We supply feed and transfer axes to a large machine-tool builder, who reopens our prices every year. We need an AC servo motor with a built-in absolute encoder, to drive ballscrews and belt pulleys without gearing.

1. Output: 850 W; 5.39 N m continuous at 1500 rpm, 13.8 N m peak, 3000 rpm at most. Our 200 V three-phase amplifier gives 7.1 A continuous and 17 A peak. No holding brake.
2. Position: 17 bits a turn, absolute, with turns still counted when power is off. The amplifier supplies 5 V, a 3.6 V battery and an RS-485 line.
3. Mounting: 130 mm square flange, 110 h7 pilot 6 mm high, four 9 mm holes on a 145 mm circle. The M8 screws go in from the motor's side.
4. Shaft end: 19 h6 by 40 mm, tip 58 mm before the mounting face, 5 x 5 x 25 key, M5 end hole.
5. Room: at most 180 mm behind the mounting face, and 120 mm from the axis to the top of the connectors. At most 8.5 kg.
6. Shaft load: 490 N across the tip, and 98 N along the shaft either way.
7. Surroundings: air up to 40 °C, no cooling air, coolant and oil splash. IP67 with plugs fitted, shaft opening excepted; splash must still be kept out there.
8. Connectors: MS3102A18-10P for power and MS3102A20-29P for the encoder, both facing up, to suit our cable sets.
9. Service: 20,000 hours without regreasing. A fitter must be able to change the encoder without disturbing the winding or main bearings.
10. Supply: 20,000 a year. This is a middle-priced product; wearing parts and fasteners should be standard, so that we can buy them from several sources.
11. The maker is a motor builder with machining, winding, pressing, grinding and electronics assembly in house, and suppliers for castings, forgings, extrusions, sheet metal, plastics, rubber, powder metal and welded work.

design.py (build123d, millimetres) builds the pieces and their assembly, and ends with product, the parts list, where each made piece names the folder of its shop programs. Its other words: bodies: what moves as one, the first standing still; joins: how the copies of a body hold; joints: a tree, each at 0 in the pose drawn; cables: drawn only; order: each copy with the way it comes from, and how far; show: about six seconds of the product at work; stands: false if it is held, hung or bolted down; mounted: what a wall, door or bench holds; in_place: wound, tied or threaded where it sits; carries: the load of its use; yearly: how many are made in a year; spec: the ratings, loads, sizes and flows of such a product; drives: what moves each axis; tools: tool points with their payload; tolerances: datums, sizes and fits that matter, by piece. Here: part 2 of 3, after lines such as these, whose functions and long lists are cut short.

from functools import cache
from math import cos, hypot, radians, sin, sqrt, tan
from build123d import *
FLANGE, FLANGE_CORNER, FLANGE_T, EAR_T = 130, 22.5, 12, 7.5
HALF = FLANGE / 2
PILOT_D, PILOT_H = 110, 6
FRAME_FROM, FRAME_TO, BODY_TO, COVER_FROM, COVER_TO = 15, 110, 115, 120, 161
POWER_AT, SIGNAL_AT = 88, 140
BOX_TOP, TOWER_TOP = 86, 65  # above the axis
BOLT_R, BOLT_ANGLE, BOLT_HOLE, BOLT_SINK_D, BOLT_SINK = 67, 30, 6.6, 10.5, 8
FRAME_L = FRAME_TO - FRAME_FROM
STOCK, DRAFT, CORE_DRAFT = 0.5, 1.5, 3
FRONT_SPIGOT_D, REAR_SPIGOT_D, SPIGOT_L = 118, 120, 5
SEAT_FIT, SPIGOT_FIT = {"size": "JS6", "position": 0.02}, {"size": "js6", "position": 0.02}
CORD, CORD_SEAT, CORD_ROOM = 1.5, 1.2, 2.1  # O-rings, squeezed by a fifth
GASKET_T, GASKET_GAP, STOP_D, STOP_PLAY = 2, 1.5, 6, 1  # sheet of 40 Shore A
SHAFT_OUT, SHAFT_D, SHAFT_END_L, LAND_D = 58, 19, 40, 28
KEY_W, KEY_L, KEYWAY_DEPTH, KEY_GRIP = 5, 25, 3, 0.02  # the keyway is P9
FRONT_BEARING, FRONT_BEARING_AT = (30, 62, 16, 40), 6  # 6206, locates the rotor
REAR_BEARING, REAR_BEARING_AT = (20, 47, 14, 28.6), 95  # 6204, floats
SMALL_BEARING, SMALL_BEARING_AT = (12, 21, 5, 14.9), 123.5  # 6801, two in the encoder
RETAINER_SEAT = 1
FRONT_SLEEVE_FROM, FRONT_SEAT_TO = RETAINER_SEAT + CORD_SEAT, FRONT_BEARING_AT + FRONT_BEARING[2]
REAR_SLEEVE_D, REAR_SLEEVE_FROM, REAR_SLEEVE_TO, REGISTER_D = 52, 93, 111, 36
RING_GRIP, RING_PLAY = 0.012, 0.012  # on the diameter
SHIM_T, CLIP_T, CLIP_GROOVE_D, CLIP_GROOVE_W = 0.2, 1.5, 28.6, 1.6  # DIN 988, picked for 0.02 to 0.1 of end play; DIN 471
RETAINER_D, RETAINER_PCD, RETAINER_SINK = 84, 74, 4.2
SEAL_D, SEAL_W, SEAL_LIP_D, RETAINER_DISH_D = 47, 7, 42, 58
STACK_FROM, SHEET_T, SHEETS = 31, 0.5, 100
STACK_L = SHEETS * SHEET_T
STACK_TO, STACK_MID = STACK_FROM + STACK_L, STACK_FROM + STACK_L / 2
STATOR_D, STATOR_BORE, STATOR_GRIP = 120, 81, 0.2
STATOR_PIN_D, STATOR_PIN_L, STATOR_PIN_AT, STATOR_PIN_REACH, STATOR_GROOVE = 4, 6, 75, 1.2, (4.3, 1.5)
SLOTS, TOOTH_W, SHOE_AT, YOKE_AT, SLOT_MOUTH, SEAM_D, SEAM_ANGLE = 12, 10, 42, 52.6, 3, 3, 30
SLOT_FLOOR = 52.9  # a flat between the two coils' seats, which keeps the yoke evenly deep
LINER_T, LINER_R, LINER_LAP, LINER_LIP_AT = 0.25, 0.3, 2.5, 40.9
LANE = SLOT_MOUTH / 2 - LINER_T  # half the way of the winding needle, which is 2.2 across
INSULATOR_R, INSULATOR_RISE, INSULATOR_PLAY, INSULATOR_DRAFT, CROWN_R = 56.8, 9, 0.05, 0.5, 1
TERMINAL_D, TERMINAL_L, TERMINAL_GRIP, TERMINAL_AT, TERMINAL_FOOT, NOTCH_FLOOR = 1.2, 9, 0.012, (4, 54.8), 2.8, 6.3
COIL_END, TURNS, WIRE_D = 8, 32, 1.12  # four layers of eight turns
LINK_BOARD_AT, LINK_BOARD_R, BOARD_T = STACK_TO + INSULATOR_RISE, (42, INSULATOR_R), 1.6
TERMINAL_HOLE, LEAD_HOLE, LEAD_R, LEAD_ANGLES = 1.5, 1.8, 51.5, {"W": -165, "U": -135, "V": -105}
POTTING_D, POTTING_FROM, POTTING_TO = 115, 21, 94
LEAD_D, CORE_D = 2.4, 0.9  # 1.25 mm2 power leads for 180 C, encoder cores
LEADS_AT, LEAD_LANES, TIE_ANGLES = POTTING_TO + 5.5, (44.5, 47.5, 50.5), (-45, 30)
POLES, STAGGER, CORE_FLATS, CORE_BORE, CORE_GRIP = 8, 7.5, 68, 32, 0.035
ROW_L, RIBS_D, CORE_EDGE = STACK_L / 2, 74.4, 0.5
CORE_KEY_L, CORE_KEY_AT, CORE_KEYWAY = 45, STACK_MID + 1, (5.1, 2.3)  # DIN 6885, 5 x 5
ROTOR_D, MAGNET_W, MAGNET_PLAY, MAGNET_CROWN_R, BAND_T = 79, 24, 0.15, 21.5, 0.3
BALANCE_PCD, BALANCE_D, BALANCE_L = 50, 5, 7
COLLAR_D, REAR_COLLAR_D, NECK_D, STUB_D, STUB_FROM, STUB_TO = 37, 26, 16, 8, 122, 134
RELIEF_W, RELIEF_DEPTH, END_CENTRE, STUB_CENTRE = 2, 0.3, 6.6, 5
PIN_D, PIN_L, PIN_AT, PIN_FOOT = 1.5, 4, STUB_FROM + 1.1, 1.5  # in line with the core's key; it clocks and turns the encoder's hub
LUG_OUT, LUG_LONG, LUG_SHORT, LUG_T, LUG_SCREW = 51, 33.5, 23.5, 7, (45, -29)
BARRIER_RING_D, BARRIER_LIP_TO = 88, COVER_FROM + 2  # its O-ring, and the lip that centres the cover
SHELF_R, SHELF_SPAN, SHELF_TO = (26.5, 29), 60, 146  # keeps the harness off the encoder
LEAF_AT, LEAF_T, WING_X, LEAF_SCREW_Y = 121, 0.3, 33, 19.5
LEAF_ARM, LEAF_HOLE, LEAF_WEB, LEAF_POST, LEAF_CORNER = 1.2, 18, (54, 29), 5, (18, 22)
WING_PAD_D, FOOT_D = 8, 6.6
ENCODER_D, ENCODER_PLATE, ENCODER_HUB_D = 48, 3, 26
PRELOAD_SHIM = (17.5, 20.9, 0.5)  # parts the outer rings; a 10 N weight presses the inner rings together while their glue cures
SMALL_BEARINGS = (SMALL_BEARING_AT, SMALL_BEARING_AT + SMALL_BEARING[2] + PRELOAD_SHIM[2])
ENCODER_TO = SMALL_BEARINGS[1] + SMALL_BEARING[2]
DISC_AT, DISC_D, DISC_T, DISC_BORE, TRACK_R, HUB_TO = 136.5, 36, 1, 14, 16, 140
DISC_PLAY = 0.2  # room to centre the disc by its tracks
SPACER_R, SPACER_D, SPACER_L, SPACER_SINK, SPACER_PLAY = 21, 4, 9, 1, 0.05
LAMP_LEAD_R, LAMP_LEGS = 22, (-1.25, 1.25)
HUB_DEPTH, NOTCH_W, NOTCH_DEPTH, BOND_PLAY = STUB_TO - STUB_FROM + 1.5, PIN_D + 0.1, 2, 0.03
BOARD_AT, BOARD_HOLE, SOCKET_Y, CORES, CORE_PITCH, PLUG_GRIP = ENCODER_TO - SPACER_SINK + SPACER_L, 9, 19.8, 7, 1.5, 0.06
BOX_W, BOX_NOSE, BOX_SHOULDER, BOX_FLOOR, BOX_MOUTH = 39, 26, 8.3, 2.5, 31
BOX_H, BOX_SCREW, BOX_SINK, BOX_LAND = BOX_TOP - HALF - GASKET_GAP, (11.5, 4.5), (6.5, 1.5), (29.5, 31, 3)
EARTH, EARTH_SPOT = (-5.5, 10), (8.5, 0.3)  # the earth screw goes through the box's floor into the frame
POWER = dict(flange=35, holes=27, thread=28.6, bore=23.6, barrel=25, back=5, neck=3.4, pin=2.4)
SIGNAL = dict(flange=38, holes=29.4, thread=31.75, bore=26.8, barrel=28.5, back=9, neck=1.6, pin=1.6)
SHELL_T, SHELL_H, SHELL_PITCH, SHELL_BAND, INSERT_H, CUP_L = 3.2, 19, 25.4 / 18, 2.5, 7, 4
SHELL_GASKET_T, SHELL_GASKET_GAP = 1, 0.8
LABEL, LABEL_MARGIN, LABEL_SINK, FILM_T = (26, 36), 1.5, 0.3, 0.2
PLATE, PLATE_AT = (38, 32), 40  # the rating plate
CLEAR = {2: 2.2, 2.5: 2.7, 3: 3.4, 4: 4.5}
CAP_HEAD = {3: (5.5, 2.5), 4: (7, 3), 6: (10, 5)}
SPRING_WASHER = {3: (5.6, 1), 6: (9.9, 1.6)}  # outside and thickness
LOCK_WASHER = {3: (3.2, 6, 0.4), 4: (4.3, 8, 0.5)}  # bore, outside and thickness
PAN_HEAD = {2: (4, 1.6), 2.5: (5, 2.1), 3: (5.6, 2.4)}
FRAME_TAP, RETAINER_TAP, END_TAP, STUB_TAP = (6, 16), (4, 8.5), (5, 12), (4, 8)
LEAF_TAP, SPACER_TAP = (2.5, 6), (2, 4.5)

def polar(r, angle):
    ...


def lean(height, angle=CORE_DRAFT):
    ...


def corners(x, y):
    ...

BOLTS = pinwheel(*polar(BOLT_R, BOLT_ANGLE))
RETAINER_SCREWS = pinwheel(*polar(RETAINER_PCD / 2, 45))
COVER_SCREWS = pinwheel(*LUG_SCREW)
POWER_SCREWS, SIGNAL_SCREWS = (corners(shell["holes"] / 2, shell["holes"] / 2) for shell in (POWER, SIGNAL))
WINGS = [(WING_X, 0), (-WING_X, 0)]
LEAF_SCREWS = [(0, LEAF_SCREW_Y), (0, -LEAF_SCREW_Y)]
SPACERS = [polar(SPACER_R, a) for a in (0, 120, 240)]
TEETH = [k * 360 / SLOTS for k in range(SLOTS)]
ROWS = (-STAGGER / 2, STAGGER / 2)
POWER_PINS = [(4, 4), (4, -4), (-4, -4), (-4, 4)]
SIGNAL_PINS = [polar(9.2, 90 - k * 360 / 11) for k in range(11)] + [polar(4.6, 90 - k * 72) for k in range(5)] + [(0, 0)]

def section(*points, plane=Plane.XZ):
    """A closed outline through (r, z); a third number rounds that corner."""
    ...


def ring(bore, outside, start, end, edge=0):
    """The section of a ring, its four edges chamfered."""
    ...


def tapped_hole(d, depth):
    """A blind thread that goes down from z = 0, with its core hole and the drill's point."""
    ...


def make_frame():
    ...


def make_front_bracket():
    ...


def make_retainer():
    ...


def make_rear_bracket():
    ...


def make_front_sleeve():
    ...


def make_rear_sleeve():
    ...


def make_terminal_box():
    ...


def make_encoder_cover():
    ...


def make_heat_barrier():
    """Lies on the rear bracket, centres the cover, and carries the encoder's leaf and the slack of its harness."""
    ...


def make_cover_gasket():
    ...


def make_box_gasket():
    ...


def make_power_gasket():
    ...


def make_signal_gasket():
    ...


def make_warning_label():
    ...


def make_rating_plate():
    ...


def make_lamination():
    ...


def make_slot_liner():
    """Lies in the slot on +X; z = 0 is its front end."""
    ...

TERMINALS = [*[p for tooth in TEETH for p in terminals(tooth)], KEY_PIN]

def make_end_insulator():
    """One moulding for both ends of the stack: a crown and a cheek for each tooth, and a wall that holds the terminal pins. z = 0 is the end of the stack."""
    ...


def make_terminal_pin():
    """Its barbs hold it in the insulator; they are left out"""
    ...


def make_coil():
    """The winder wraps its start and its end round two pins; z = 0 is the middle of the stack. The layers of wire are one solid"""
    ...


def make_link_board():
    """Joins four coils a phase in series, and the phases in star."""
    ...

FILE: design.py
def make_potting():
    """Resin round both coil ends and the link board, joined through the slots; z is the station. What soaks in round the wire is left out"""
    inner, outer, start, length = STATOR_BORE / 2, POTTING_D / 2, STACK_FROM - INSULATOR_RISE, STACK_L + 2 * INSULATOR_RISE
    with BuildPart() as potting:
        revolve(section((inner, STACK_FROM), (inner + 0.15, POTTING_FROM, 0.6), (outer - 0.15, POTTING_FROM, 0.8), (outer, STACK_FROM)), Axis.Z)
        revolve(section((inner, STACK_TO), (inner + 0.15, POTTING_TO, 0.6), (outer - 0.15, POTTING_TO, 1.5), (outer, STACK_TO)), Axis.Z)
        with BuildSketch(Plane.XY.offset(start)):
            Circle(INSULATOR_R)
            RegularPolygon(LINER_LIP_AT, SLOTS, major_radius=False, rotation=180 / SLOTS, mode=Mode.SUBTRACT)
        extrude(amount=length, mode=Mode.SUBTRACT)
        with BuildSketch(Plane.XY.offset(start)):
            with PolarLocations(LINER_LIP_AT, SLOTS, start_angle=180 / SLOTS):
                Rectangle(SLOT_FLOOR - LINER_T - LINER_LIP_AT, 2 * LANE, align=(Align.MIN, Align.CENTER))
        extrude(amount=length)
        with BuildSketch(Plane.XY.offset(STACK_FROM - LINER_LAP)):
            with PolarLocations(LINER_LIP_AT, SLOTS, start_angle=180 / SLOTS):
                with Locations(*[(0, side * (LANE + LINER_T / 2)) for side in (-1, 1)]):
                    Rectangle(2, LINER_T, align=(Align.MIN, Align.CENTER))
        extrude(amount=STACK_L + 2 * LINER_LAP, mode=Mode.SUBTRACT)
        revolve(ring(2 * LINK_BOARD_R[0], 2 * LINK_BOARD_R[1], LINK_BOARD_AT, LINK_BOARD_AT + BOARD_T), Axis.Z, mode=Mode.SUBTRACT)
        with BuildSketch(Plane.XY.offset(LINK_BOARD_AT + BOARD_T)):
            with Locations(*TERMINALS):
                Circle(TERMINAL_D)
        extrude(amount=1.3, mode=Mode.SUBTRACT)
        with BuildSketch(Plane.XY.offset(LINK_BOARD_AT + BOARD_T)):
            with Locations(*[polar(LEAD_R, a) for a in LEAD_ANGLES.values()]):
                Circle(LEAD_D / 2 + 0.4)  # the resin grips each lead where it starts to bend; a round hole
        extrude(amount=POTTING_TO, mode=Mode.SUBTRACT)
    return potting.part


# ---------------------------------------------------------------- rotor

# The shaft's steps from the tip: diameter, end station, and the chamfer (across, along) on its free edge
SHAFT_STEPS = [(SHAFT_D, SHAFT_END_L - SHAFT_OUT, (0.5, 0.5)), (LAND_D, 2, (0.8, 2)), (FRONT_BEARING[0] + RING_GRIP, FRONT_SEAT_TO, (0.3, 0.8)),
               (COLLAR_D, STACK_FROM, (0.5, 0.5)),
               (CORE_BORE + CORE_GRIP, STACK_TO + 1, (0.4, 1)), (REAR_COLLAR_D, REAR_BEARING_AT, (0.5, 0.5)),
               (REAR_BEARING[0] + RING_GRIP, REAR_BEARING_AT + REAR_BEARING[2] + 1, (0.4, 1)), (NECK_D, STUB_FROM, (0.5, 0.5)), (STUB_D - 0.015, STUB_TO, (0.5, 0.5))]
# Grinding reliefs and the circlip's groove: diameter at the root, from, to
SHAFT_GROOVES = [(SHAFT_STEPS[k][0] - 2 * RELIEF_DEPTH, SHAFT_STEPS[k][1] - RELIEF_W, SHAFT_STEPS[k][1]) for k in (0, 2)]
SHAFT_GROOVES += [(SHAFT_STEPS[k][0] - 2 * RELIEF_DEPTH, SHAFT_STEPS[k - 1][1], SHAFT_STEPS[k - 1][1] + RELIEF_W) for k in (4, 6, 8)]
SHAFT_GROOVES += [(CLIP_GROOVE_D, FRONT_BEARING_AT - CLIP_GROOVE_W, FRONT_BEARING_AT)]


def shaft_outline(stock=None):
    """(r, z) from the tip to the encoder stub; stock is what each step has on it before grinding."""
    points, start = [], -SHAFT_OUT
    for (d, end, (across, along)), more in zip(SHAFT_STEPS, stock or [0] * len(SHAFT_STEPS)):
        r, along = d / 2, along * (1 + more / across)
        points += [(r - across, start), (r + more, start + along)] if start < STACK_FROM else [(r + more, start)]
        points += [(r + more, end - along), (r - across, end)] if end >= STACK_FROM else [(r + more, end)]
        start = end
    return points


def make_shaft():
    with BuildPart() as shaft:
        revolve(section((0, -SHAFT_OUT), *shaft_outline(), (0, STUB_TO)), Axis.Z)
        for d, start, end in SHAFT_GROOVES:
            revolve(ring(d, COLLAR_D, start, end), Axis.Z, mode=Mode.SUBTRACT)
        with BuildSketch(Plane.XZ.offset(KEYWAY_DEPTH - SHAFT_D / 2)):
            with Locations((0, -SHAFT_OUT)):
                SlotOverall(2 * KEY_L, KEY_W, rotation=90)
        extrude(amount=-KEY_W, mode=Mode.SUBTRACT)
        with BuildSketch(Plane.XZ.offset(KEYWAY_DEPTH - CORE_BORE / 2)):
            with Locations((0, CORE_KEY_AT)):
                SlotOverall(CORE_KEY_L, KEY_W, rotation=90)
        extrude(amount=-KEY_W, mode=Mode.SUBTRACT)
        with Locations(Location((0, 0, -SHAFT_OUT), (180, 0, 0))):
            add(tapped_hole(*END_TAP), mode=Mode.SUBTRACT)
            CounterSinkHole(2, END_CENTRE / 2, 3, counter_sink_angle=60)
        with Locations((0, 0, STUB_TO)):
            add(tapped_hole(*STUB_TAP), mode=Mode.SUBTRACT)
            CounterSinkHole(1.5, STUB_CENTRE / 2, 3, counter_sink_angle=60)
        with BuildSketch(Plane.XZ.offset(-PIN_FOOT)):
            with Locations((0, PIN_AT)):
                Circle(PIN_D / 2)
        extrude(amount=-PIN_L, mode=Mode.SUBTRACT)
    return shaft.part


def core_outline():
    """Eight flats with a rib between each two, turned from the keyway by half the stagger."""
    with BuildSketch() as sketch:
        Circle(RIBS_D / 2)
        with PolarLocations(CORE_FLATS / 2, POLES, start_angle=ROWS[0]):
            RectangleRounded(MAGNET_W, MAGNET_W + MAGNET_PLAY, 0.3, align=(Align.MIN, Align.CENTER), mode=Mode.SUBTRACT)
    return sketch.sketch


def core_keyway():
    with BuildSketch() as sketch:
        RectangleRounded(CORE_KEYWAY[0], CORE_BORE / 2 + CORE_KEYWAY[1], 0.25, align=(Align.CENTER, Align.MIN))
    return sketch.sketch


def make_rotor_core():
    """Carries one row of magnets. The second is the same piece turned over, which staggers the rows; its ribs are the end stops of the other row."""
    r, edge = CORE_BORE / 2, CORE_EDGE
    with BuildPart() as core:
        extrude(core_outline(), ROW_L, dir=(0, 0, 1))
        revolve(section((0, 0), (r + edge, 0), (r, edge), (r, ROW_L - edge), (r + edge, ROW_L), (0, ROW_L)), Axis.Z, mode=Mode.SUBTRACT)
        extrude(core_keyway(), ROW_L, dir=(0, 0, 1), mode=Mode.SUBTRACT)
        with PolarLocations(BALANCE_PCD / 2, POLES):  # for balancing putty
            Hole(BALANCE_D / 2)
    return core.part


def make_magnet():
    """A loaf, thin at its edges for a sine-shaped field; it lies on +X."""
    with BuildPart() as magnet:
        with BuildSketch() as loaf:
            with Locations((ROTOR_D / 2 - MAGNET_CROWN_R, 0)):
                Circle(MAGNET_CROWN_R)
            with Locations((CORE_FLATS / 2, 0)):
                Rectangle(MAGNET_W, MAGNET_W, align=(Align.MIN, Align.CENTER), mode=Mode.INTERSECT)
            chamfer(loaf.vertices().group_by(Axis.X)[0], 0.3)
        extrude(amount=ROW_L)
    return magnet.part


def make_rotor_band():
    with BuildPart() as band:
        with BuildSketch():
            for grow, mode in ((BAND_T, Mode.ADD), (0, Mode.SUBTRACT)):
                with BuildSketch(mode=mode):
                    RegularPolygon(ROTOR_D / 2 - MAGNET_CROWN_R, POLES)
                    offset(amount=MAGNET_CROWN_R + grow)
        extrude(amount=ROW_L)
    return band.part


def make_balance_weight():
    with BuildPart() as weight:
        Cylinder(BALANCE_D / 2 - 0.02, BALANCE_L, align=(Align.CENTER, Align.CENTER, Align.MIN))
    return weight.part


def make_key():
    """DIN 6885, square at the tip and round at its inner end."""
    with BuildPart() as key:
        with BuildSketch(Plane.XZ):
            SlotOverall(2 * KEY_L, KEY_W + KEY_GRIP, rotation=90)
            Rectangle(2 * KEY_W, 2 * KEY_L, align=(Align.CENTER, Align.MAX), mode=Mode.SUBTRACT)
        extrude(amount=-KEY_W)
        chamfer(key.faces().sort_by(Axis.Y)[-1].edges(), 0.25)
    return key.part


def make_core_key():
    """DIN 6885, round at both ends."""
    with BuildPart() as key:
        with BuildSketch(Plane.XZ):
            SlotOverall(CORE_KEY_L + KEY_GRIP, KEY_W + KEY_GRIP, rotation=90)
        extrude(amount=-KEY_W)
        chamfer(key.faces().sort_by(Axis.Y)[-1].edges(), 0.25)
    return key.part


# ---------------------------------------------------------------- encoder

def make_encoder_leaf():
    """A cross coupling in one sheet. Four arms from the wings to the web give along X, four from the web to the encoder's feet along Y:
    125 and 55 N/mm, so 0.05 of run-out puts 6 N on the encoder. Torque only stretches the arms: 2000 N m/rad."""
    side, (low, high), out = LEAF_WEB[0] / 2, LEAF_CORNER, WING_X + LEAF_ARM / 2
    with BuildPart() as leaf:
        with BuildSketch() as outline:
            Rectangle(*LEAF_WEB)
            with GridLocations(2 * side - LEAF_POST, 0, 2, 1):
                Rectangle(LEAF_POST, 2 * high)
            with Locations(*corners((side + out) / 2, (low + high) / 2)):
                Rectangle(out - side, high - low)
            with Locations(*WINGS):
                Rectangle(LEAF_ARM, 2 * high)
                Circle(WING_PAD_D / 2)
            with Locations(*LEAF_SCREWS):
                Rectangle(2 * side, LEAF_ARM)
                Circle(FOOT_D / 2)
            fillet(outline.vertices().filter_by(lambda v: abs(v.X) > 1 and abs(v.Y) > 1), 0.6)
            Circle(LEAF_HOLE / 2, mode=Mode.SUBTRACT)
            for spots, d in ((WINGS, 3), (LEAF_SCREWS, 2.5)):
                with Locations(*spots):
                    Circle(CLEAR[d] / 2, mode=Mode.SUBTRACT)
        extrude(amount=LEAF_T)
    return leaf.part


@cache
def encoder_body_casting():
    """z = 0 is the face of the two feet that stand on the leaf."""
    start = LEAF_AT + LEAF_T
    back, floor, bore, hub = ENCODER_TO - start, SMALL_BEARING_AT - start + STOCK, SMALL_BEARING[1] / 2 - STOCK, ENCODER_HUB_D / 2
    plate = back - ENCODER_PLATE
    with BuildPart() as casting:
        revolve(section((bore - 1.1, 1), (hub, 1, 0.5), (hub + lean(plate, 2), plate, 0.5), (ENCODER_D / 2 - 0.2, plate), (ENCODER_D / 2, back + STOCK),
                        (bore, back + STOCK), (bore - lean(back - floor), floor), (bore - 0.9, floor)), Axis.Z)
        with Locations(*LEAF_SCREWS):
            Cone(FOOT_D / 2, FOOT_D / 2 + lean(plate, 2), plate, align=(Align.CENTER, Align.CENTER, Align.MIN))
        with BuildSketch(Plane.YX.offset(-plate)):  # ribs that tie the feet to the hub, clear of the leaf
            with PolarLocations((hub + LEAF_SCREW_Y) / 2 - 1, 2):
                Rectangle(LEAF_SCREW_Y - hub, 3)
        extrude(amount=plate - 3, taper=2)
        with Locations(*[(x, y, plate) for x, y in SPACERS]):
            Cone(2.3, 2.5, 5, align=(Align.CENTER, Align.CENTER, Align.MAX))
        with Locations((-ENCODER_D / 2, 0, plate)):  # notch for the lamp's leads
            Cone(4, 3.7, ENCODER_PLATE + STOCK, align=(Align.CENTER, Align.CENTER, Align.MIN), mode=Mode.SUBTRACT)
    return casting.part


def encoder_body_bore():
    """(r, z) from the back: the seat of both bearings."""
    r, back = (SMALL_BEARING[1] + BOND_PLAY) / 2, ENCODER_TO - LEAF_AT - LEAF_T
    return [(r + 0.3, back), (r, back - 0.3), (r, back - ENCODER_TO + SMALL_BEARING_AT)]


def make_encoder_body():
    back = ENCODER_TO - LEAF_AT - LEAF_T
    with BuildPart() as body:
        add(encoder_body_casting())
        revolve(section((ENCODER_D, back), *encoder_body_bore(), (0, encoder_body_bore()[-1][1]), (0, ENCODER_D), (ENCODER_D, ENCODER_D)), Axis.Z, mode=Mode.SUBTRACT)
        with Locations((-TRACK_R, 0)):
            Hole(3.1 / 2)
        with Locations(*[(x, y, back - SPACER_SINK) for x, y in SPACERS]):
            Cylinder((SPACER_D + SPACER_PLAY) / 2, SPACER_SINK, align=(Align.CENTER, Align.CENTER, Align.MIN), mode=Mode.SUBTRACT)
            add(tapped_hole(*SPACER_TAP), mode=Mode.SUBTRACT)
        with Locations(*[Location((x, y, 0), (180, 0, 0)) for x, y in LEAF_SCREWS]):
            add(tapped_hole(*LEAF_TAP), mode=Mode.SUBTRACT)
    return body.part


def hub_outline():
    """(r, z) from the shaft's shoulder: bearing seat, its shoulder, the disc's flange and the disc's seat."""
    seat, disc, end = (SMALL_BEARING[0] - BOND_PLAY) / 2, (DISC_BORE - DISC_PLAY) / 2, HUB_TO - STUB_FROM
    shoulder, face = ENCODER_TO - STUB_FROM, DISC_AT - STUB_FROM
    return [(seat - 0.3, 0), (seat, 0.5), (seat, shoulder), (7.2, shoulder), (7.2, shoulder + 1), (9.8, shoulder + 1), (9.8, face), (disc, face), (disc, end - 0.3), (disc - 0.3, end)]


def make_encoder_hub():
    r, deep = STUB_D / 2, HUB_DEPTH
    with BuildPart() as hub:
        revolve(section(*hub_outline(), (CLEAR[4] / 2, HUB_TO - STUB_FROM), (CLEAR[4] / 2, deep), (r, deep), (r, 0.3), (r + 0.3, 0)), Axis.Z)
        Box(NOTCH_W, STUB_D, NOTCH_DEPTH, align=(Align.CENTER, Align.MIN, Align.MIN), mode=Mode.SUBTRACT)
    return hub.part


def make_encoder_board():
    with BuildPart() as board:
        with BuildSketch():
            Circle(ENCODER_D / 2)
            Circle(BOARD_HOLE / 2, mode=Mode.SUBTRACT)
            with Locations(*SPACERS):
                Circle(CLEAR[2] / 2, mode=Mode.SUBTRACT)
        extrude(amount=BOARD_T)
    return board.part


def plain_ring(bore, outside, length, edge=0):
    with BuildPart() as part:
        revolve(ring(bore, outside, 0, length, edge), Axis.Z)
    return part.part


def make_code_disc():
    return plain_ring(DISC_BORE, DISC_D, DISC_T)


def make_turn_magnet():
    return plain_ring(DISC_BORE, 19, 2)


def make_spacer():
    return plain_ring(CLEAR[2], SPACER_D, SPACER_L)


def make_preload_shim():
    return plain_ring(*PRELOAD_SHIM)


def make_lamp():
    with BuildPart() as lamp:
        revolve(section((0, 0), (1.9, 0), (1.9, 1), (1.5, 1), (1.5, 5.16, 1.45), (0, 5.16)), Axis.Z)
        with Locations(*[(0, y) for y in LAMP_LEGS]):
            Box(0.5, 0.5, 4, align=(Align.CENTER, Align.CENTER, Align.MAX))
    return lamp.part


def make_photodiode_array():
    """Hangs under the board, its grating 0.3 above the disc."""
    height = BOARD_AT - DISC_AT - DISC_T - 0.3
    with BuildPart() as array:
        Box(5, 8, height - 0.6, align=(Align.CENTER, Align.CENTER, Align.MAX))
        Box(4, 6, height, align=(Align.CENTER, Align.CENTER, Align.MAX))
    return array.part


def plug_outline(grip=0):
    with BuildSketch() as sketch:
        Rectangle(CORES * CORE_PITCH + grip, 2.3 + grip)
        with Locations((0, 1.15)):
            Rectangle(3, 1.2)  # key
    return sketch.sketch


def make_harness_socket():
    with BuildPart() as socket:
        Box(CORES * CORE_PITCH + 3, 3.7, 4.5, align=(Align.CENTER, Align.CENTER, Align.MIN))
        with BuildSketch(Plane.XY.offset(1.2)):
            add(plug_outline())
        extrude(amount=4.5, mode=Mode.SUBTRACT)
    return socket.part


def make_harness_plug():
    with BuildPart() as plug:
        extrude(plug_outline(PLUG_GRIP), 4.4)
        with Locations((0, 0, 3.4)):
            Box(CORES * CORE_PITCH + 1.5, 3.5, 1, align=(Align.CENTER, Align.CENTER, Align.MIN))
    return plug.part


# ---------------------------------------------------------------- bought parts

def shell_of(shell):
    """A box receptacle's shell; z = 0 is the underside of its flange. Its thread is drawn as rings"""
    crest, top = shell["thread"] / 2, SHELL_T + SHELL_H
    root, start = crest - 0.85, SHELL_T + shell["neck"]
    turns = int((SHELL_H - shell["neck"] - SHELL_BAND) / SHELL_PITCH)
    thread = [(r, start + (k + f) * SHELL_PITCH) for k in range(turns) for r, f in ((root, 0), (crest, 0.42), (crest, 0.58))]
    with BuildPart() as part:
        with BuildSketch():
            RectangleRounded(shell["flange"], shell["flange"], 3.5)
            with Locations(*corners(shell["holes"] / 2, shell["holes"] / 2)):
                Circle(3.2 / 2, mode=Mode.SUBTRACT)
        extrude(amount=SHELL_T)
        revolve(section((0, -shell["back"]), (shell["barrel"] / 2, -shell["back"]), (shell["barrel"] / 2, 0), (root, 0), *thread,
                        (root, start + turns * SHELL_PITCH), (root, top - 0.3), (root - 0.3, top), (0, top)), Axis.Z)
        Hole(shell["bore"] / 2)
        with Locations((0, shell["bore"] / 2, INSERT_H)):  # polarising key
            Box(2.4, 2, top - INSERT_H - 1.5, align=(Align.CENTER, Align.CENTER, Align.MIN))
    return part.part


def insert_of(shell, pins):
    with BuildPart() as part:
        with BuildSketch(Plane.XY.offset(-shell["back"])):
            Circle(shell["bore"] / 2)
            with Locations(*pins):
                Circle(shell["pin"] / 2, mode=Mode.SUBTRACT)
        extrude(amount=shell["back"] + INSERT_H)
    return part.part


def contact_of(shell):
    """A pin with a solder cup at its lower end."""
    r, back, tip = shell["pin"] / 2, -shell["back"], SHELL_T + SHELL_H - 3
    with BuildPart() as part:
        revolve(section((0, back - 1), (r, back - 1), (r, back - CUP_L), (r + 0.5, back - CUP_L), (r + 0.5, back), (r, back), (r, tip, 0.9 * r), (0, tip)), Axis.Z)
    return part.part


def make_power_receptacle():
    return shell_of(POWER)


def make_power_insert():
    return insert_of(POWER, POWER_PINS)


def make_power_contact():
    return contact_of(POWER)


def make_signal_receptacle():
    return shell_of(SIGNAL)


def make_signal_insert():
    return insert_of(SIGNAL, SIGNAL_PINS)


def make_signal_contact():
    return contact_of(SIGNAL)


def race(bearing, play=0):
    """Section of the room that a bearing's balls sweep."""
    bore, outside, width, _ = bearing
    with BuildSketch(Plane.XZ) as sketch:
        with Locations(((bore + outside) / 4, width / 2)):
            Circle(0.15 * (outside - bore) + play)
    return sketch.sketch


def make_inner_ring(bearing):
    bore, _, width, land = bearing
    with BuildPart() as part:
        revolve(ring(bore, land, 0, width, width / 25), Axis.Z)
        revolve(race(bearing, 0.03), Axis.Z, mode=Mode.SUBTRACT)
    return part.part


def make_outer_ring(bearing):
    """With its seals, and its balls as one ring"""
    _, outside, width, land = bearing
    with BuildPart() as part:
        revolve(ring(land + 0.6, outside, 0, width, 0.3), Axis.Z)
        for z in (0, width - 0.2):
            revolve(ring(land, (land + 2 * outside) / 3, z, z + 0.2), Axis.Z, mode=Mode.SUBTRACT)
        revolve(race(bearing), Axis.Z)
    return part.part


def make_lip_seal():
    """ISO 6194, 28 x 47 x 7: the lip is drawn 0.2 into the shaft."""
    lip, rim = LAND_D / 2 - 0.2, SEAL_D / 2 + 0.1
    with BuildPart() as seal:
        revolve(section((lip + 0.5, 0), (rim, 0, 0.5), (rim, SEAL_W - 0.8), (rim - 0.4, SEAL_W), (rim - 1.8, SEAL_W), (rim - 1.8, 1.8, 0.5), (lip + 2.4, 1.8, 0.5),
                        (lip + 2.4, SEAL_W - 1), (lip + 0.8, SEAL_W - 1), (lip, SEAL_W - 2), (lip + 1.2, 1.8)), Axis.Z)
    return seal.part


def make_spring_pin(d, length):
    """ISO 8752, drawn a little over its hole."""
    with BuildPart() as pin:
        revolve(ring(0.6 * d, d + 0.04, 0, length, d / 15), Axis.Z, revolution_arc=345)
    return pin.part


def make_circlip():
    r = CLIP_GROOVE_D / 2
    with BuildPart() as clip:
        with BuildSketch():
            with Locations((0, -0.7)):
                Circle(r + 2.8)
            with Locations((0, r + 2.2)):
                RectangleRounded(11, 5, 2)
            Circle(r, mode=Mode.SUBTRACT)
            Rectangle(2, FLANGE, align=(Align.CENTER, Align.MIN), mode=Mode.SUBTRACT)
            with Locations((-3.2, r + 2.4), (3.2, r + 2.4)):
                Circle(1, mode=Mode.SUBTRACT)
        extrude(amount=CLIP_T)
    return clip.part


def make_shim():
    return plain_ring(50, FRONT_BEARING[1] - 0.2, SHIM_T)


def make_wave_washer():
    """Four waves, 3.8 high when free. Drawn 0.2 into the bearing's outer ring, which they press forward."""
    t, room = 0.46, REAR_SLEEVE_TO - REAR_BEARING_AT - REAR_BEARING[2]
    swing = (room + 0.2 - t) / 2
    rims = [Edge.make_spline([(*polar(r, a), swing - 0.2 + swing * cos(radians(4 * a))) for a in range(0, 360, 9)], periodic=True) for r in (20.1, 23.4)]
    with BuildPart() as washer:
        add(Solid.extrude(Face.make_surface_from_curves(*rims), (0, 0, t)))
    return washer.part


def make_o_ring(bore):
    with BuildPart() as o_ring:
        Torus((bore + CORD) / 2, CORD / 2)
    return o_ring.part


def make_earth_lug():
    """Ring terminal for M4; its barrel points along +X."""
    with BuildPart() as lug:
        with BuildSketch():
            Circle(4)
            Rectangle(8, 3.6, align=(Align.MIN, Align.CENTER))
            Circle(4.3 / 2, mode=Mode.SUBTRACT)
        extrude(amount=LUG_SHEET)
        with BuildSketch(Plane.YZ.offset(6)):
            with Locations((0, 1.9)):
                Circle(1.85)
                Circle(LEAD_D / 2, mode=Mode.SUBTRACT)
        extrude(amount=5)
    return lug.part


def make_spring_washer(d):
    """DIN 7980, pressed flat."""
    outside, t = SPRING_WASHER[d]
    with BuildPart() as washer:
        revolve(ring(d + 0.1, outside, 0, t), Axis.Z, revolution_arc=352)
    return washer.part


def make_lock_washer(d):
    """DIN 6798 J, pressed flat."""
    bore, outside, t = LOCK_WASHER[d]
    with BuildPart() as washer:
        with BuildSketch():
            Circle(outside / 2)
            Circle(bore / 2, mode=Mode.SUBTRACT)
            with PolarLocations(0.3 * outside, 8):
                Rectangle(0.2 * outside, 0.3, mode=Mode.SUBTRACT)
        extrude(amount=t)
    return washer.part


def make_lead_tie():
    """Round the three phase leads, which run along Y."""
    span = LEAD_LANES[-1] - LEAD_LANES[0] + LEAD_D + 0.4
    with BuildPart() as tie:
        with BuildSketch(Plane.XZ):
            SlotOverall(span + 2, LEAD_D + 2)
            with Locations((-span / 2 - 2, 0)):
                Rectangle(4, 3.6)
            SlotOverall(span, LEAD_D, mode=Mode.SUBTRACT)
        extrude(amount=2.5 / 2, both=True)
    return tie.part


def shank(d, length):
    return [(0, -length), (0.39 * d, -length), (d / 2, 0.11 * d - length), (d / 2, 0)]


def make_cap_screw(d, length):
    head, socket = CAP_HEAD[d]
    with BuildPart() as screw:
        revolve(section(*shank(d, length), (head / 2, 0), (head / 2, 0.9 * d), (head / 2 - 0.1 * d, d), (0, d)), Axis.Z)
        with BuildSketch(Plane.XY.offset(d)):
            RegularPolygon(socket / 2, 6, major_radius=False)
        extrude(amount=-0.55 * d, mode=Mode.SUBTRACT)
    return screw.part


def make_hub_screw():
    """ISO 7380 M4 x 12: its low head stays inside the board's hole."""
    with BuildPart() as screw:
        with BuildSketch(Plane.XZ):
            with BuildLine():
                Polyline((1.55, 2.2), (0, 2.2), *shank(4, 12), (3.8, 0), (3.8, 0.33))
                RadiusArc((3.8, 0.33), (1.55, 2.2), -4.4)
            make_face()
        revolve(axis=Axis.Z)
        with BuildSketch(Plane.XY.offset(2.2)):
            RegularPolygon(2.5 / 2, 6, major_radius=False)
        extrude(amount=-1.3, mode=Mode.SUBTRACT)
    return screw.part


def make_pan_screw(d, length):
    head, height = PAN_HEAD[d]
    with BuildPart() as screw:
        revolve(section(*shank(d, length), (head / 2, 0), (head / 2, height, 0.6 * height), (0, height)), Axis.Z)
        for size in ((d, d / 4), (d / 4, d)):
            with BuildSketch(Plane.XY.offset(height)):
                Rectangle(*size)
            extrude(amount=-0.6 * height, taper=8, mode=Mode.SUBTRACT)
    return screw.part


# ---------------------------------------------------------------- places

def on_axis(station, x=0, y=0, turn=0, forward=False):
    """The place of a piece whose Z points to the rear, or forward."""
    return Location((0, 0, HALF), (90, 0, 0)) * Pos(x, y, station) * Rot(0, 0, turn) * Rot(0, 180 * forward, 0)


def on_top(station, height, x=0, y=0):
    """The place of a piece whose Z points up."""
    return Pos(x, y - station, HALF + height)


def point(x, y, station):
    return [x, -station, HALF + y]


POWER_SEAT, SIGNAL_SEAT = BOX_TOP + SHELL_GASKET_GAP, TOWER_TOP + SHELL_GASKET_GAP
SQUEEZE, SHELL_SQUEEZE = (GASKET_T - GASKET_GAP) / 2, (SHELL_GASKET_T - SHELL_GASKET_GAP) / 2
MAGNETS = [(STACK_FROM + k * ROW_L, turn + pole * 360 / POLES) for k, turn in enumerate(ROWS) for pole in range(POLES)]
FLOOR_TOP, LUG_SHEET, LOCK_T = HALF + GASKET_GAP + BOX_FLOOR, 0.8, LOCK_WASHER[4][2]
LUG_SEAT = FLOOR_TOP - EARTH_SPOT[1] + LOCK_T
WASHER_T, SHELL_WASHER_T = SPRING_WASHER[6][1], SPRING_WASHER[3][1]

if __name__ == "__main__":
    lamination, liner, insulator, terminal, coil = make_lamination(), make_slot_liner(), make_end_insulator(), make_terminal_pin(), make_coil()
    core, magnet, band, shell_washer = make_rotor_core(), make_magnet(), make_rotor_band(), make_lock_washer(3)
    bolt, washer, spacer, weight = make_cap_screw(6, 20), make_spring_washer(6), make_spacer(), make_balance_weight()
    retainer_screw, cover_screw, box_screw, wing_screw = make_cap_screw(4, 10), make_cap_screw(3, 20), make_cap_screw(3, 8), make_cap_screw(3, 12)
    flange_screw, leaf_screw, board_screw = make_pan_screw(3, 10), make_pan_screw(2.5, 5), make_pan_screw(2, 14)
    small_inner, small_outer, flange_washer = make_inner_ring(SMALL_BEARING), make_outer_ring(SMALL_BEARING), make_spring_washer(3)
    power_contact, signal_contact, lock_washer, tie = make_power_contact(), make_signal_contact(), make_lock_washer(4), make_lead_tie()
    assembly = Compound(children=[
        on_axis(FRAME_FROM) * make_frame(),  # Frame-1
        on_axis(0) * make_front_bracket(),  # Front bracket-1
        on_axis(FRONT_SLEEVE_FROM) * make_front_sleeve(),  # Front sleeve-1
        on_axis(0) * make_retainer(),  # Retainer-1
        on_axis(RETAINER_SEAT + CORD_SEAT / 2) * make_o_ring(FRONT_BEARING[1]),  # Retainer O-ring-1
        on_axis(0.5 - PILOT_H) * make_lip_seal(),  # Lip seal-1
        on_axis(FRONT_BEARING_AT - SHIM_T) * make_shim(),  # Shim-1
        on_axis(FRONT_BEARING_AT) * make_outer_ring(FRONT_BEARING),  # Front bearing outer ring-1
        on_axis(FRONT_BEARING_AT) * make_inner_ring(FRONT_BEARING),  # Front bearing inner ring-1
        *[on_axis(RETAINER_SINK - PILOT_H, x, y, forward=True) * retainer_screw for x, y in RETAINER_SCREWS],  # Retainer screw
        on_axis(FRAME_FROM + CORD_ROOM / 2) * make_o_ring(FRONT_SPIGOT_D),  # Front O-ring-1

        on_axis(FRAME_TO - CORD_ROOM / 2) * make_o_ring(REAR_SPIGOT_D),  # Rear O-ring-1
        on_axis(FRAME_TO) * make_rear_bracket(),  # Rear bracket-1
        on_axis(REAR_SLEEVE_FROM) * make_rear_sleeve(),  # Rear sleeve-1
        on_axis(REAR_BEARING_AT) * make_outer_ring(REAR_BEARING),  # Rear bearing outer ring-1
        on_axis(REAR_BEARING_AT) * make_inner_ring(REAR_BEARING),  # Rear bearing inner ring-1
        on_axis(REAR_BEARING_AT + REAR_BEARING[2]) * make_wave_washer(),  # Wave washer-1
        *[on_axis(BOLT_SINK, x, y, forward=True) * washer for x, y in BOLTS],  # Spring washer
        *[on_axis(BODY_TO, x, y) * washer for x, y in BOLTS],  # Spring washer
        *[on_axis(BOLT_SINK - WASHER_T, x, y, forward=True) * bolt for x, y in BOLTS],  # Frame bolt
        *[on_axis(BODY_TO + WASHER_T, x, y) * bolt for x, y in BOLTS],  # Frame bolt
        *[on_axis(STACK_FROM + k * SHEET_T) * lamination for k in range(SHEETS)],  # Lamination
        on_top(STATOR_PIN_AT, STATOR_D / 2 - STATOR_PIN_REACH) * make_spring_pin(STATOR_PIN_D, STATOR_PIN_L),  # Stator pin-1
        *[on_axis(STACK_FROM - LINER_LAP, turn=tooth + 180 / SLOTS) * liner for tooth in TEETH],  # Slot liner
        on_axis(STACK_FROM, forward=True) * insulator,  # End insulator-1
        on_axis(STACK_TO) * insulator,  # End insulator-2
        *[on_axis(STACK_TO + TERMINAL_FOOT, x, y) * terminal for x, y in TERMINALS],  # Terminal pin
        *[on_axis(STACK_MID, turn=tooth - 90) * coil for tooth in TEETH],  # Coil
        on_axis(LINK_BOARD_AT) * make_link_board(),  # Link board-1
        on_axis(0) * make_potting(),  # Potting-1
        *[on_axis(LEADS_AT, *polar(LEAD_LANES[1], a), turn=a) * tie for a in TIE_ANGLES],  # Lead tie
        on_axis(0) * make_shaft(),  # Shaft-1
        on_axis(-SHAFT_OUT, y=SHAFT_D / 2 - KEYWAY_DEPTH) * make_key(),  # Key-1
        on_top(PIN_AT, PIN_FOOT) * make_spring_pin(PIN_D, PIN_L),  # Spring pin-1
        on_axis(FRONT_BEARING_AT - CLIP_T) * make_circlip(),  # Circlip-1
        on_axis(CORE_KEY_AT, y=CORE_BORE / 2 - KEYWAY_DEPTH) * make_core_key(),  # Core key-1
        on_axis(STACK_FROM) * core,  # Rotor core-1
        on_axis(STACK_TO, forward=True) * core,  # Rotor core-2
        *[on_axis(station, turn=turn) * magnet for station, turn in MAGNETS],  # Magnet
        *[on_axis(STACK_FROM + k * ROW_L, turn=turn) * band for k, turn in enumerate(ROWS)],  # Rotor band
        on_axis(STACK_FROM + 1, y=-BALANCE_PCD / 2) * weight,  # Balance weight-1
        on_axis(STACK_TO - 1, x=BALANCE_PCD / 2, forward=True) * weight,  # Balance weight-2
        on_top(POWER_AT, LUG_SEAT - LOCK_T, *EARTH) * lock_washer,  # Lock washer-1
        on_top(POWER_AT, LUG_SEAT, *EARTH) * make_earth_lug(),  # Earth lug-1
        on_top(POWER_AT, LUG_SEAT + LUG_SHEET, *EARTH) * lock_washer,  # Lock washer-2
        on_top(POWER_AT, LUG_SEAT + LUG_SHEET + LOCK_T, *EARTH) * make_cap_screw(4, 10),  # Earth screw-1
        on_top(POWER_AT, HALF - SQUEEZE) * make_box_gasket(),  # Box gasket-1
        on_top(POWER_AT, HALF + GASKET_GAP) * make_terminal_box(),  # Terminal box-1
        *[on_top(POWER_AT, FLOOR_TOP - BOX_SINK[1], x, y) * box_screw for x, y in corners(*BOX_SCREW)],  # Box screw
        on_top(POWER_AT, BOX_TOP - SHELL_SQUEEZE) * make_power_gasket(),  # Power gasket-1
        on_top(POWER_AT, POWER_SEAT) * make_power_receptacle(),  # Power receptacle-1
        on_top(POWER_AT, POWER_SEAT) * make_power_insert(),  # Power insert-1
        *[on_top(POWER_AT, POWER_SEAT, x, y) * power_contact for x, y in POWER_PINS],  # Power contact
        *[on_top(POWER_AT, POWER_SEAT + SHELL_T, x, y) * shell_washer for x, y in POWER_SCREWS],  # Bonding washer
        *[on_top(POWER_AT, POWER_SEAT + SHELL_T + LOCK_WASHER[3][2], x, y) * flange_screw for x, y in POWER_SCREWS],  # Receptacle screw
        on_axis(BODY_TO) * make_heat_barrier(),  # Heat barrier-1
        on_axis(BODY_TO + CORD_SEAT / 2) * make_o_ring(BARRIER_RING_D),  # Barrier O-ring-1
        on_axis(LEAF_AT) * make_encoder_leaf(),  # Encoder leaf-1
        *[on_axis(LEAF_AT + LEAF_T, x, y) * wing_screw for x, y in WINGS],  # Wing screw
        *[on_axis(LEAF_AT, x, y, forward=True) * leaf_screw for x, y in LEAF_SCREWS],  # Leaf screw
        on_axis(LEAF_AT + LEAF_T) * make_encoder_body(),  # Encoder body-1
        *[on_axis(station) * small_outer for station in SMALL_BEARINGS],  # Encoder bearing outer ring
        *[on_axis(station) * small_inner for station in SMALL_BEARINGS],  # Encoder bearing inner ring
        on_axis(SMALL_BEARING_AT + SMALL_BEARING[2]) * make_preload_shim(),  # Preload shim-1
        on_axis(STUB_FROM) * make_encoder_hub(),  # Encoder hub-1
        on_axis(HUB_TO) * lock_washer,  # Lock washer-3
        on_axis(HUB_TO + LOCK_T) * make_hub_screw(),  # Hub screw-1
        on_axis(DISC_AT) * make_code_disc(),  # Code disc-1
        on_axis(DISC_AT + DISC_T) * make_turn_magnet(),  # Turn magnet-1
        on_axis(ENCODER_TO - ENCODER_PLATE - 1, x=-TRACK_R) * make_lamp(),  # Encoder LED-1
        *[on_axis(ENCODER_TO - SPACER_SINK, x, y) * spacer for x, y in SPACERS],  # Spacer
        on_axis(BOARD_AT) * make_encoder_board(),  # Encoder board-1
        on_axis(BOARD_AT, x=-TRACK_R) * make_photodiode_array(),  # Photodiode array-1
        on_axis(BOARD_AT + BOARD_T, y=SOCKET_Y) * make_harness_socket(),  # Harness socket-1
        on_axis(BOARD_AT + BOARD_T + 1.2, y=SOCKET_Y) * make_harness_plug(),  # Harness plug-1
        *[on_axis(BOARD_AT + BOARD_T, x, y) * board_screw for x, y in SPACERS],  # Board screw
        on_axis(COVER_FROM - GASKET_GAP - SQUEEZE) * make_cover_gasket(),  # Cover gasket-1
        on_axis(COVER_FROM) * make_encoder_cover(),  # Encoder cover-1
        *[on_axis(COVER_FROM + LUG_T, x, y) * cover_screw for x, y in COVER_SCREWS],  # Cover screw
        on_top(SIGNAL_AT, TOWER_TOP - SHELL_SQUEEZE) * make_signal_gasket(),  # Signal gasket-1
        on_top(SIGNAL_AT, SIGNAL_SEAT) * make_signal_receptacle(),  # Signal receptacle-1
        on_top(SIGNAL_AT, SIGNAL_SEAT) * make_signal_insert(),  # Signal insert-1
        *[on_top(SIGNAL_AT, SIGNAL_SEAT, x, y) * signal_contact for x, y in SIGNAL_PINS],  # Signal contact
        *[on_top(SIGNAL_AT, SIGNAL_SEAT + SHELL_T, x, y) * flange_washer for x, y in SIGNAL_SCREWS],  # Receptacle washer
        *[on_top(SIGNAL_AT, SIGNAL_SEAT + SHELL_T + SHELL_WASHER_T, x, y) * flange_screw for x, y in SIGNAL_SCREWS],  # Receptacle screw
        on_axis(COVER_TO - LABEL_SINK) * make_warning_label(),  # Warning label-1
        on_top(PLATE_AT, HALF) * make_rating_plate(),  # Rating plate-1
    ])


# ---------------------------------------------------------------- wiring

def wire(d, finish, *corners_of_way):
    """A lead through (x, y, station), with every corner bent to a little over three diameters."""
    way = [Vector(point(*p)) for p in corners_of_way]
    heading = [(b - a).normalized() for a, b in zip(way, way[1:])]
    through, r = [(way[0], heading[0])], 3.1 * d
    for corner, before, after in zip(way[1:], heading, heading[1:]):
        half = radians(before.get_angle(after)) / 2
        through.append((corner - before * r * tan(half), before))
        if half > 0.3:
            through.append((corner + (after - before).normalized() * r * (1 / cos(half) - 1), (before + after).normalized()))
        through.append((corner + after * r * tan(half), after))
    through.append((way[-1], heading[-1]))
    return {"d": d, "finish": finish, "through": [["housing", [round(v, 2) for v in p], [round(v, 3) for v in h]] for p, h in through]}


POWER_CUPS, SIGNAL_CUPS = POWER_SEAT - POWER["back"] - CUP_L + 1.5, SIGNAL_SEAT - SIGNAL["back"] - CUP_L + 1.5


def phase_lead(finish, phase, rise):
    """From the link board, round the back of the potting, and up through the frame's window. Until the rotor goes in,
    each can be drawn straight across the empty bore, which lifts the receptacle by 70 or more for soldering."""
    pad, r = LEAD_ANGLES[phase], dict(zip(LEAD_ANGLES, LEAD_LANES))[phase]
    start, (x, y) = polar(LEAD_R, pad), POWER_PINS["UVW".index(phase)]
    arc = [(*polar(r, a), LEADS_AT) for a in range(pad + 15, 76, 15)]
    return wire(LEAD_D, finish, (*start, LINK_BOARD_AT + BOARD_T), (*start, LEADS_AT), *arc, (rise, r, LEADS_AT), (rise, 58.5, LEADS_AT - 2),
                (x, POWER_CUPS - 8, POWER_AT - y), (x, POWER_CUPS, POWER_AT - y))


def earth_lead():
    """Soldered to its cup on the bench. Its loop round the box gives 50 of lift, so it is the last lead to come taut once the others are tied."""
    wall, low, (x, y) = 12, LUG_SEAT + 1.9, POWER_PINS[3]
    loop = [(EARTH[0] + 7, low, EARTH[1]), (wall, low, EARTH[1]), (wall, low + 4, -wall), (-wall, low + 4, -wall), (-wall, low + 1, y), (x, POWER_CUPS - 1.5, y)]
    return wire(LEAD_D, "#5aa02c plastic", *[(across, height, POWER_AT - along) for across, height, along in loop])


def harness_core(finish, k, pin):
    """One core of a ribbon that is split at the cups. It lies folded in the tower, on the heat barrier's shelf,
    and lets the cover stand off by 80, so that a hand reaches the plug."""
    x, (cup_x, cup_y), back = (k - (CORES - 1) / 2) * CORE_PITCH, SIGNAL_PINS[pin], BOARD_AT + BOARD_T + 5.6
    low, fold, near, far = SHELF_R[1] + 2.5, 6.5, COVER_FROM + 7, COVER_TO - 6
    way = [(SOCKET_Y, back), (SOCKET_Y, back + 4), (low, back + 4), (low, near), (low + fold, near), (low + fold, far), (low + 2 * fold, far)]
    return wire(CORE_D, finish, *[(x, *p) for p in way], (cup_x, SIGNAL_CUPS - 7, SIGNAL_AT - cup_y), (cup_x, SIGNAL_CUPS, SIGNAL_AT - cup_y))


def lamp_lead(finish, y):
    tip = ENCODER_TO - ENCODER_PLATE - 5
    return wire(0.8, finish, (-TRACK_R, y, tip), (-TRACK_R, y, tip - 3), (-LAMP_LEAD_R, y, tip - 3), (-LAMP_LEAD_R, y, BOARD_AT))


# ---------------------------------------------------------------- product

def copies(name, last, first=1):
    return [f"{name}-{k}" for k in range(first, last + 1)]


def put(names, way, travel):
    return {"put": names.split(", ") if isinstance(names, str) else names, "from": way, "travel": travel}


def outward(angle):
    x, z = polar(1, angle)
    return [round(x, 4), 0, round(z, 4)]


def made(folder, material, finish, **more):
    return {"folder": folder, "material": material, "finish": finish, **more}


def bought(name, material, finish, grams, **more):
    return {"bought": name, "material": material, "finish": finish, "grams": grams, **more}


FRONT, REAR, UP = [0, 1, 0], [0, -1, 0], [0, 0, 1]
BLACK, CAST, RUBBER, STEEL = "black paint", "aluminium A380", "rubber NBR", "bearing steel 100Cr6"
BEARING_6206 = "deep groove ball bearing 6206-2RS, 30 x 62 x 16"
POWER_UNIT = "receptacle MS3102A18-10P, 4 contacts 23 A 500 V"
SIGNAL_UNIT = "receptacle MS3102A20-29P, 17 contacts 13 A"

product = {
    "name": "AC servo motor 850 W with absolute encoder",
    "yearly": 20000,
    "pieces": {
        "Frame": made("frame", "aluminium 6063-T6", BLACK),
        "Front bracket": made("front_bracket", CAST, BLACK),
        "Rear bracket": made("rear_bracket", CAST, BLACK),
        "Retainer": made("retainer", CAST, "aluminium"),
        "Front sleeve": made("front_sleeve", "steel C45", "steel"),
        "Rear sleeve": made("rear_sleeve", "steel C45", "steel"),
        "Terminal box": made("terminal_box", CAST, BLACK),
        "Encoder cover": made("encoder_cover", CAST, BLACK),
        "Heat barrier": made("heat_barrier", "PPS-GF40", "black plastic"),
        "Lamination": made("lamination", "electrical steel M400-50A", "steel"),
        "Slot liner": made("slot_liner", "PET", "white plastic"),  # class F laminate of polyester film and fleece
        "End insulator": made("end_insulator", "PBT-GF30 V0", "#5f8f4e plastic"),
        "Link board": made("link_board", "FR4", "green"),
        "Shaft": made("shaft", "steel C45", "steel"),
        "Rotor core": made("rotor_core", "sintered steel", "steel"),
        "Encoder body": made("encoder_body", CAST, "aluminium"),
        "Encoder hub": made("encoder_hub", "brass C360", "brass"),
        "Encoder leaf": made("encoder_leaf", "stainless spring steel 301", "stainless steel"),
        "Encoder board": made("encoder_board", "FR4", "green"),
        "Cover gasket": made("cover_gasket", RUBBER, "black rubber"),
        "Box gasket": made("box_gasket", RUBBER, "black rubber"),
        "Power gasket": made("power_gasket", RUBBER, "black rubber"),
        "Signal gasket": made("signal_gasket", RUBBER, "black rubber"),
        "Warning label": made("warning_label", "PET", "white plastic"),
        "Rating plate": made("rating_plate", "PET", "#c8cacc plastic"),
        "Coil": bought(f"enamelled copper wire {WIRE_D} mm, class 155, wound to a motor coil of {TURNS} turns, 7.1 A", "copper", "copper", 41),
        "Potting": bought("filled epoxy potting resin, class F", "epoxy", "#d8d2c2 plastic", 180),  # with what soaks into the coils
        "Magnet": bought("NdFeB N38SH loaf magnet 24 x 25 x 5.5, nickel plated", "NdFeB", "nickel", 19.5),
        "Rotor band": bought("aramid fabric banding tape with epoxy, 0.3 thick", "fabric", "#b5a05a plastic", 2.5),
        "Balance weight": bought("epoxy balancing putty", "epoxy", "#b8402a plastic", 0.3),
        "Key": bought("parallel key DIN 6885 AB 5 x 5 x 25", "steel C45", "steel", 4.8),
        "Core key": bought("parallel key DIN 6885 A 5 x 5 x 45", "steel C45", "steel", 8.6),
        "Terminal pin": bought("tinned coil terminal pin 1.2 x 9, with a barbed foot", "phosphor bronze", "tin", 0.09),
        "Spring pin": bought("slotted spring pin ISO 8752 1.5 x 4", "spring steel", "blackened steel", 0.04),
        "Stator pin": bought("slotted spring pin ISO 8752 4 x 6", "spring steel", "blackened steel", 0.4),
        "Lead tie": bought("cable tie 2.5 x 100, heat stabilised", "PA6", "white plastic", 0.2),
        "Circlip": bought("circlip DIN 471 30 x 1.5", "spring steel", "blackened steel", 3.4),
        "Shim": bought("shim ring DIN 988 50 x 62 x 0.2", "spring steel", "steel", 1.6),
        "Preload shim": bought("shim ring 17.5 x 21 x 0.5", "spring steel", "steel", 0.4),
        "Wave washer": bought("wave spring 40.2 x 46.8 x 0.46 for 6204, 130 N at a height of 2", "spring steel", "blackened steel", 1.6, flexible=True),
        "Lip seal": bought("rotary shaft lip seal 28 x 47 x 7", RUBBER, "black rubber", 12),
        "Front bearing outer ring": bought(BEARING_6206, STEEL, "steel", 140),
        "Front bearing inner ring": bought(BEARING_6206, STEEL, "steel", 60),
        "Rear bearing outer ring": {"bought": "BEARING 6204"},
        "Rear bearing inner ring": {"bought": "BEARING 6204"},
        "Encoder bearing outer ring": {"bought": "BEARING 6801"},
        "Encoder bearing inner ring": {"bought": "BEARING 6801"},
        "Front O-ring": {"bought": f"ORING {FRONT_SPIGOT_D}x{CORD}", "material": RUBBER},
        "Rear O-ring": {"bought": f"ORING {REAR_SPIGOT_D}x{CORD}", "material": RUBBER},
        "Retainer O-ring": {"bought": f"ORING {FRONT_BEARING[1]}x{CORD}", "material": RUBBER},
        "Barrier O-ring": {"bought": f"ORING {BARRIER_RING_D}x{CORD}", "material": RUBBER},
        "Code disc": bought("chrome-on-glass code disc 36 x 14 x 1, nonius tracks for 17 bits", "glass", "clear", 2.2),
        "Turn magnet": bought("bonded ferrite ring magnet 19 x 14 x 2, two poles", "ferrite", "dark grey plastic", 1),
        "Encoder LED": {"bought": "LED 3", "finish": "clear"},
        "Photodiode array": bought("photodiode array with index grating, 3.3 V", "epoxy", "black plastic", 0.3),
        "Spacer": bought("brass spacer 4 x 2.2 x 9", "brass C360", "brass", 0.7),
        "Harness socket": bought("JST ZH header B7B-ZR-SM4, 7 pins", "PA6", "white plastic", 0.3),
        "Harness plug": bought("JST ZH plug ZHR-7, keyed", "PA6", "white plastic", 0.3),
        "Power receptacle": bought(POWER_UNIT, "aluminium", BLACK, 15),
        "Power insert": bought(POWER_UNIT, "bakelite", "black plastic", 8),
        "Power contact": bought(POWER_UNIT, "brass C360", "silver", 1.1),
        "Signal receptacle": bought(SIGNAL_UNIT, "aluminium", BLACK, 18),
        "Signal insert": bought(SIGNAL_UNIT, "bakelite", "black plastic", 13),
        "Signal contact": bought(SIGNAL_UNIT, "brass C360", "gold", 0.6),
        "Earth lug": bought("crimp ring terminal M4, 1.25 mm2, for the earth lead", "copper", "tin", 0.6),
        "Spring washer": bought("spring washer DIN 7980 M6", "spring steel", "blackened steel", 0.6),
        "Receptacle washer": bought("spring washer DIN 7980 M3", "spring steel", "blackened steel", 0.1),
        "Lock washer": bought("serrated lock washer DIN 6798 J 4.3", "spring steel", "zinc steel", 0.1),
        "Bonding washer": bought("serrated lock washer DIN 6798 J 3.2", "spring steel", "blackened steel", 0.05),
        # Screws without a washer are bought with a locking patch on the thread
        "Frame bolt": {"bought": "ISO4762 M6x20", "finish": "blackened steel"},
        "Retainer screw": {"bought": "ISO4762 M4x10", "finish": "blackened steel"},
        "Earth screw": {"bought": "ISO4762 M4x10"},
        "Hub screw": {"bought": "ISO7380 M4x12"},
        "Cover screw": {"bought": "ISO4762 M3x20", "finish": "blackened steel"},
        "Wing screw": {"bought": "ISO4762 M3x12"},
        "Box screw": {"bought": "ISO4762 M3x8"},
        "Receptacle screw": {"bought": "ISO7045 M3x10", "finish": "blackened steel"},
        "Leaf screw": {"bought": "ISO7045 M2.5x5"},
        "Board screw": {"bought": "ISO7045 M2x14"},
    },
    "bodies": {
        "housing": ["Frame-1"],
        "rotor": ["Shaft-1", "Key-1", "Spring pin-1", "Circlip-1", "Core key-1", *copies("Rotor core", 2), *copies("Magnet", 2 * POLES), *copies("Rotor band", 2), *copies("Balance weight", 2),
                  "Front bearing inner ring-1", "Rear bearing inner ring-1", *copies("Encoder bearing inner ring", 2),
                  "Encoder hub-1", "Lock washer-3", "Hub screw-1", "Code disc-1", "Turn magnet-1"],
    },
    "joins": [
        *[[f"Lamination-{k}", f"Lamination-{k + 1}", "weld"] for k in range(1, SHEETS)],  # four laser seams along the stack
        *[[sheet, "Frame-1", "press"] for sheet in copies("Lamination", SHEETS)],  # the frame is warmed and shrinks onto the stack
        ["Stator pin-1", "Frame-1", "press"],
        *[[pin, "End insulator-2", "press"] for pin in copies("Terminal pin", len(TERMINALS))],
        *[[pin, other, "solder"] for k, pin in enumerate(copies("Terminal pin", 2 * SLOTS)) for other in (f"Coil-{k // 2 + 1}", "Link board-1")],
        *[[part, "Potting-1", "glue"] for part in copies("Slot liner", SLOTS) + copies("End insulator", 2)],
        *[[coil, "Potting-1", "glue"] for coil in copies("Coil", SLOTS)],
        ["Link board-1", "Potting-1", "glue"], ["Potting-1", "Lamination-1", "glue"], ["Potting-1", f"Lamination-{SHEETS}", "glue"],
        ["Front bracket-1", "Front sleeve-1", "overmould"], ["Rear bracket-1", "Rear sleeve-1", "overmould"],  # cast in
        ["Lip seal-1", "Retainer-1", "press"],
        ["Key-1", "Shaft-1", "press"],  # tight between the keyway's two flanks only
        *[[part, "Shaft-1", "press"] for part in ["Core key-1", *copies("Rotor core", 2)]], ["Spring pin-1", "Shaft-1", "press"], ["Circlip-1", "Shaft-1", "snap"],
        ["Front bearing inner ring-1", "Shaft-1", "press"], ["Rear bearing inner ring-1", "Shaft-1", "press"],
        *[[f"Magnet-{k + 1}", f"Rotor core-{k // POLES + 1}", "glue"] for k in range(2 * POLES)],
        *[[f"Rotor band-{k // POLES + 1}", f"Magnet-{k + 1}", "glue"] for k in range(2 * POLES)],
        *[[f"Balance weight-{k}", f"Rotor core-{k}", "glue"] for k in (1, 2)],
        *[[inner, "Encoder hub-1", "glue"] for inner in copies("Encoder bearing inner ring", 2)],
        *[[outer, "Encoder body-1", "glue"] for outer in copies("Encoder bearing outer ring", 2)],  # bonded under preload
        ["Code disc-1", "Encoder hub-1", "glue"], ["Turn magnet-1", "Encoder hub-1", "glue"], ["Encoder LED-1", "Encoder body-1", "glue"],
        ["Photodiode array-1", "Encoder board-1", "solder"], ["Harness socket-1", "Encoder board-1", "solder"],
        ["Harness plug-1", "Harness socket-1", "press"],  # held by its contacts and a friction rib, and pulled by hand
        ["Warning label-1", "Encoder cover-1", "glue"], ["Rating plate-1", "Frame-1", "glue"],
    ],
    "tolerances": {
        "Frame": {"features": [{"at": [d / 2, 0, z], **SEAT_FIT} for d, z in ((FRONT_SPIGOT_D, SPIGOT_L), (REAR_SPIGOT_D, FRAME_L - SPIGOT_L))]},
        "Front bracket": {"features": [{"at": [FRONT_SPIGOT_D / 2, 0, FRAME_FROM + SPIGOT_L / 2], **SPIGOT_FIT}]},
        "Rear bracket": {"features": [{"at": [REAR_SPIGOT_D / 2, 0, -SPIGOT_L / 2], **SPIGOT_FIT}]},
    },
    "joints": [{"name": "shaft", "type": "hinge", "on": "housing", "moves": "rotor", "at": point(0, 0, FRONT_BEARING_AT + FRONT_BEARING[2] / 2), "axis": FRONT}],
    # 128 turns a phase and 0.93 mWb a pole give 0.84 N m/A when warm, 14 N m at 17 A, and 160 V between leads at 3000 rpm.
    "drives": [{"joint": "shaft", "by": ["Coil-1", "Magnet-1"], "rated": 5.39, "peak": 13.8, "speed": 3000 * 6, "brake": False}],
    "tools": [{"on": "Shaft-1", "at": point(0, 0, -SHAFT_OUT), "payload_kg": 50}],
    # Rails, all from the amplifier in its cabinet, which holds the fuses, the overload trip and the battery, and whose contactor the emergency stop drops:
    #   motor    200 V three-phase, 7.1 A rated and 17 A peak: power pins A, B, C (23 A), leads U red, V white, W blue, link board, coils in star
    #   earth    power pin D, green lead, lug between serrated washers on a bare spot in the box, and its own screw into the frame. Box and brackets lie
    #            on the frame with machined, masked faces; serrated washers cut the paint of the power receptacle's shell. The cover holds only 5 V
    #   encoder  5 V, under 0.1 A: signal pins H and G, harness, encoder board, whose 3.3 V feeds the LED through two leads
    #   battery  3.6 V, 20 uA: signal pins T and S, harness, two diodes against charging, turn counter with two bipolar latches
    #   data     RS-485 on signal pins C and D; frame ground on J. There is no brake and no fan.
    "cables": [
        phase_lead("#c0281e plastic", "U", 0.5),
        phase_lead("white plastic", "V", 4),
        phase_lead("#1e50b4 plastic", "W", -3),
        earth_lead(),
        *[harness_core(finish, k, pin) for k, (finish, pin) in enumerate([("#5aa02c plastic", 8), ("#c0281e plastic", 7), ("black plastic", 6), ("grey plastic", 15),
                                                                          ("#e08020 plastic", 16), ("white plastic", 2), ("#1e50b4 plastic", 3)])],
        lamp_lead("black plastic", LAMP_LEGS[0]), lamp_lead("#c0281e plastic", LAMP_LEGS[1]),
    ],
    "order": [
        {"put": ["Frame-1"]},
        put("Stator pin-1", UP, 10),
        {"group": "terminals", "steps": [{"put": ["End insulator-2"]}, put(copies("Terminal pin", len(TERMINALS)), REAR, 12)]},
